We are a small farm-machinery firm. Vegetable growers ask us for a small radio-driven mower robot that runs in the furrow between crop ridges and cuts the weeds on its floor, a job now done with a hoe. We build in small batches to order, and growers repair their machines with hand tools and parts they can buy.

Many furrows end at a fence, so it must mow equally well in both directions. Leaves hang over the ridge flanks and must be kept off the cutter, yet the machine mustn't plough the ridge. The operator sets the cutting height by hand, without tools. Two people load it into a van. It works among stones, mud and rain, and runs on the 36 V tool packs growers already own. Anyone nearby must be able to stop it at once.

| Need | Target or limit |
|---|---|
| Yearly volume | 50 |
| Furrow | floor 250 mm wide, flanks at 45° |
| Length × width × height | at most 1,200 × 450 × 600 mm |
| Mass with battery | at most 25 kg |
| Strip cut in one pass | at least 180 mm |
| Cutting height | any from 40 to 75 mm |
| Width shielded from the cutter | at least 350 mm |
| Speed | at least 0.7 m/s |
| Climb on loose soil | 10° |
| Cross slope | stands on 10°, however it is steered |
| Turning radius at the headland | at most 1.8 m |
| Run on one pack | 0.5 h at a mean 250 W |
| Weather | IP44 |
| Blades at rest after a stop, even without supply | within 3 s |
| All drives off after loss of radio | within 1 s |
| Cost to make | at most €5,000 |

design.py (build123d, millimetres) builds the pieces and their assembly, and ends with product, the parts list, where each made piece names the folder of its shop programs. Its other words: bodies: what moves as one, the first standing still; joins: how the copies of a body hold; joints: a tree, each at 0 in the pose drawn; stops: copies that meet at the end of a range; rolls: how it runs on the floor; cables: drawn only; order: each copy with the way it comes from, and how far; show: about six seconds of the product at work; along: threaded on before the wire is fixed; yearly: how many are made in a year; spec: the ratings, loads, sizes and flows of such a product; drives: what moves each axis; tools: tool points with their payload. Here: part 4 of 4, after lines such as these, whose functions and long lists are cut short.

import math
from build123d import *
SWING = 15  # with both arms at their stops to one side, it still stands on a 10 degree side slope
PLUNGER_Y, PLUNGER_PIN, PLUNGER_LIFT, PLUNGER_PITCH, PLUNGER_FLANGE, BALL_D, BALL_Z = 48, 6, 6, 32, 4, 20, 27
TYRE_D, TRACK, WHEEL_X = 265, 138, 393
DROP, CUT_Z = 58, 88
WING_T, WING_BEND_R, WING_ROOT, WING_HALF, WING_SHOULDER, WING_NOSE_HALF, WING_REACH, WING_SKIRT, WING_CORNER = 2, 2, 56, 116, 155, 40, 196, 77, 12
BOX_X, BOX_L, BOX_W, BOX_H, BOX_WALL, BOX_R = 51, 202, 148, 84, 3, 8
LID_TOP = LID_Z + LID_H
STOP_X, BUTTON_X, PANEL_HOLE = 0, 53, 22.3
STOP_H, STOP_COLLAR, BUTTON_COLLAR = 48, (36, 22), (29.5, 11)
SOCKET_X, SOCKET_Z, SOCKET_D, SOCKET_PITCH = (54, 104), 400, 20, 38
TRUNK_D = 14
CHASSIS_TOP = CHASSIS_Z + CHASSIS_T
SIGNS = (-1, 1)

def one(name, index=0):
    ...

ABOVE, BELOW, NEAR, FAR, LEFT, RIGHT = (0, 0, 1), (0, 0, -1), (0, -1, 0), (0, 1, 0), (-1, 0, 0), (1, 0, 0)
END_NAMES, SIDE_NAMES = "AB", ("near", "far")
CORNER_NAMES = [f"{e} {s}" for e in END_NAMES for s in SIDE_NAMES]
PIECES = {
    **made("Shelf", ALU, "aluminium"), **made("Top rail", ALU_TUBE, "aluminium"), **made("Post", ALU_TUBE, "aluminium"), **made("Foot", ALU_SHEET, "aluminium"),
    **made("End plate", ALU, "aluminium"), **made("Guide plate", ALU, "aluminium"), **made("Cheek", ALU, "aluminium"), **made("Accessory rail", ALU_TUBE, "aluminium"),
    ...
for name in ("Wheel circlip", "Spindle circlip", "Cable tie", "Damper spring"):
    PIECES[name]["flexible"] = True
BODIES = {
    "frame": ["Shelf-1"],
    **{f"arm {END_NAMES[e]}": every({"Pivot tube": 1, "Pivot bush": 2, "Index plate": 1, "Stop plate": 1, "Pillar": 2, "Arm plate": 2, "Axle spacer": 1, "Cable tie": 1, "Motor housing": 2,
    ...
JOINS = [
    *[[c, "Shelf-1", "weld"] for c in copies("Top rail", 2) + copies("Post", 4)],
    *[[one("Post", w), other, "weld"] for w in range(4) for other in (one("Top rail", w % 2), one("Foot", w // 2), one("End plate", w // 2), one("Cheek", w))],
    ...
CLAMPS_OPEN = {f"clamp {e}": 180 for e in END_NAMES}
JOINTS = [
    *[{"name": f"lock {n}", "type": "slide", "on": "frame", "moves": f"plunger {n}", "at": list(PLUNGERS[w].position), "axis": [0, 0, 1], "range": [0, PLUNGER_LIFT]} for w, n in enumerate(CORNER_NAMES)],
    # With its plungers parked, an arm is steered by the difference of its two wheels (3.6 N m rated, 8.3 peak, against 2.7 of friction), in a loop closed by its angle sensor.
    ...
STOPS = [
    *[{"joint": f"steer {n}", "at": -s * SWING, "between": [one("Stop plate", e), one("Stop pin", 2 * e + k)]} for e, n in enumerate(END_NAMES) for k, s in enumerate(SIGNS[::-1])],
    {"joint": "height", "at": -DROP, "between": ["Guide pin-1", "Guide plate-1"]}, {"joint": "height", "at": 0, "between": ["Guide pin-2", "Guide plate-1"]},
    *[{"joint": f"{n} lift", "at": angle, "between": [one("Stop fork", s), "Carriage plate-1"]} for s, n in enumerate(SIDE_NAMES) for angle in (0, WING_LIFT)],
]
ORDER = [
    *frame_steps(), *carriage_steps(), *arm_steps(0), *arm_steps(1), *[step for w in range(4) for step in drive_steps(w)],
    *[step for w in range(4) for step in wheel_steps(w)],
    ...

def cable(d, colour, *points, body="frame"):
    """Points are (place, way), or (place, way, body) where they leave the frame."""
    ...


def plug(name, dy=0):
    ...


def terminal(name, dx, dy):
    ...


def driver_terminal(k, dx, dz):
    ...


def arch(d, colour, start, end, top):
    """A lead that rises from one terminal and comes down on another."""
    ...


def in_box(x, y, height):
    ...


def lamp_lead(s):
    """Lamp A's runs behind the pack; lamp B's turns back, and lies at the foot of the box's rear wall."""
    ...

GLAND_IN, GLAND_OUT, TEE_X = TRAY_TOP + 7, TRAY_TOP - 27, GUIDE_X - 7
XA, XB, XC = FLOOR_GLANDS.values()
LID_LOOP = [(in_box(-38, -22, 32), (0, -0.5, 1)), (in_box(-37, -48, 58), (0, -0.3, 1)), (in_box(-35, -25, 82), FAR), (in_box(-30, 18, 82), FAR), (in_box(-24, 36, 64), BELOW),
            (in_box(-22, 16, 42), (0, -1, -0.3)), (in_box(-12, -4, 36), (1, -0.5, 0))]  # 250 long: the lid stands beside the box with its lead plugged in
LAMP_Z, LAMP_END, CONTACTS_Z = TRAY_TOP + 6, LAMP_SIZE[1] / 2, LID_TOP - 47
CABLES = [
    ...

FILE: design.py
    cable(2, "grey", (plug("cutter"), ABOVE), (in_box(28, 20, 25), (1, 0.6, 0)), (in_box(60, 26, 22), RIGHT), (in_box(94, 27, 27), RIGHT), (terminal("Cutter driver", -16, -14), BELOW)),
    cable(4, "yellow", (plug("lid"), ABOVE), *LID_LOOP, ((STOP_X, -8, CONTACTS_Z), ABOVE)),
    *[cable(2, "yellow", ((STOP_X + 10, y, CONTACTS_Z + 6), RIGHT), ((BUTTON_X - 10, y, CONTACTS_Z + 6), RIGHT)) for y in (0, 12)],
    *[cable(3, "grey", (plug(f"wheels {n}"), ABOVE), (in_box(22 + 8 * k, -32, 59), (0.5, 1, 0.2)), (in_box(26 + 6 * k, 20, 76 + 6 * k), (0.3, 1, 0)), (driver_terminal(k, -12, 14), (0.3, 1, -0.4)))
      for k, n in enumerate(END_NAMES)],
    *[arch(2, "green", plug(f"angle {n}"), (x, -TRUNK_D / 2 - 1, GLAND_IN), CHASSIS_TOP + 20) for n, x in zip(END_NAMES, (XA, XB))],
    *[cable(2, "grey", (plug(n), ABOVE), (in_box(0, -1 + 5 * k, 26 + 2 * k), (1, 0, 0)), (in_box(x - 12, -24 + 9 * k, 26 + 2 * k), (1, -0.9 + 0.6 * k, -0.1)), ((x, 22 - BOX_W / 2, SOCKET_Z), NEAR))
      for k, (n, x) in enumerate(zip(("service", "auxiliary"), SOCKET_X))],
    *[lamp_lead(s) for s in SIGNS],
]

product = {
    "name": "Furrow mower robot",
    "yearly": 50,
    "pieces": PIECES,
    "bodies": BODIES,
    "joins": JOINS,
    "joints": JOINTS,
    "stops": STOPS,
    "drives": [*[{"joint": f"drive {n}", "by": [one("Gearmotor", w), one("Gearmotor shaft", w)], "rated": 3.5, "peak": 8, "speed": 360} for w, n in enumerate(CORNER_NAMES)],
               {"joint": "spindle", "by": ["Cutter motor-1", "Cutter rotor-1"], "rated": 0.6, "peak": 1.5, "speed": 27000}],
    "tools": [{"on": "Blade disc-1", "at": [0, 0, CUT_Z], "payload_kg": 0}],
    "rolls": {"along": [1, 0, 0], "wheels": [[f"drive {n}", one("Tyre", w)] for w, n in enumerate(CORNER_NAMES)]},
    "cables": CABLES,
    "order": ORDER,
    "show": [
        {"move": CLAMPS_OPEN, "seconds": 0.4}, {"move": {"height": -40}, "seconds": 0.8}, {"move": {name: 0 for name in CLAMPS_OPEN}, "seconds": 0.4},
        {"move": {"start": 4, **{f"lock {n}": PLUNGER_LIFT for n in CORNER_NAMES}}, "seconds": 0.4},
        {"move": {"start": 0, "spindle": 1440, "roll": 250}, "seconds": 1.2, "steady": True},
        {"move": {"spindle": 2880, "roll": 500, "steer A": -SWING, "steer B": SWING, "near lift": 25}, "seconds": 1.2, "steady": True},
        {"move": {"spindle": 4320, "roll": 750, "steer A": SWING, "steer B": -SWING, "near lift": 0, "far lift": 25}, "seconds": 1.4, "steady": True},
        {"move": {"spindle": 5400, "roll": 950, "steer A": 0, "steer B": 0, "far lift": 0}, "seconds": 1, "steady": True},
    ],
    "spec": {"grams": 22000, "size": [2 * WHEEL_X + TYRE_D, 2 * (WING_REACH + WING_BEND_R + WING_T), LID_TOP + STOP_H], "volts": 36, "watts": 250, "run_hours": 0.5, "ip": 44},
}
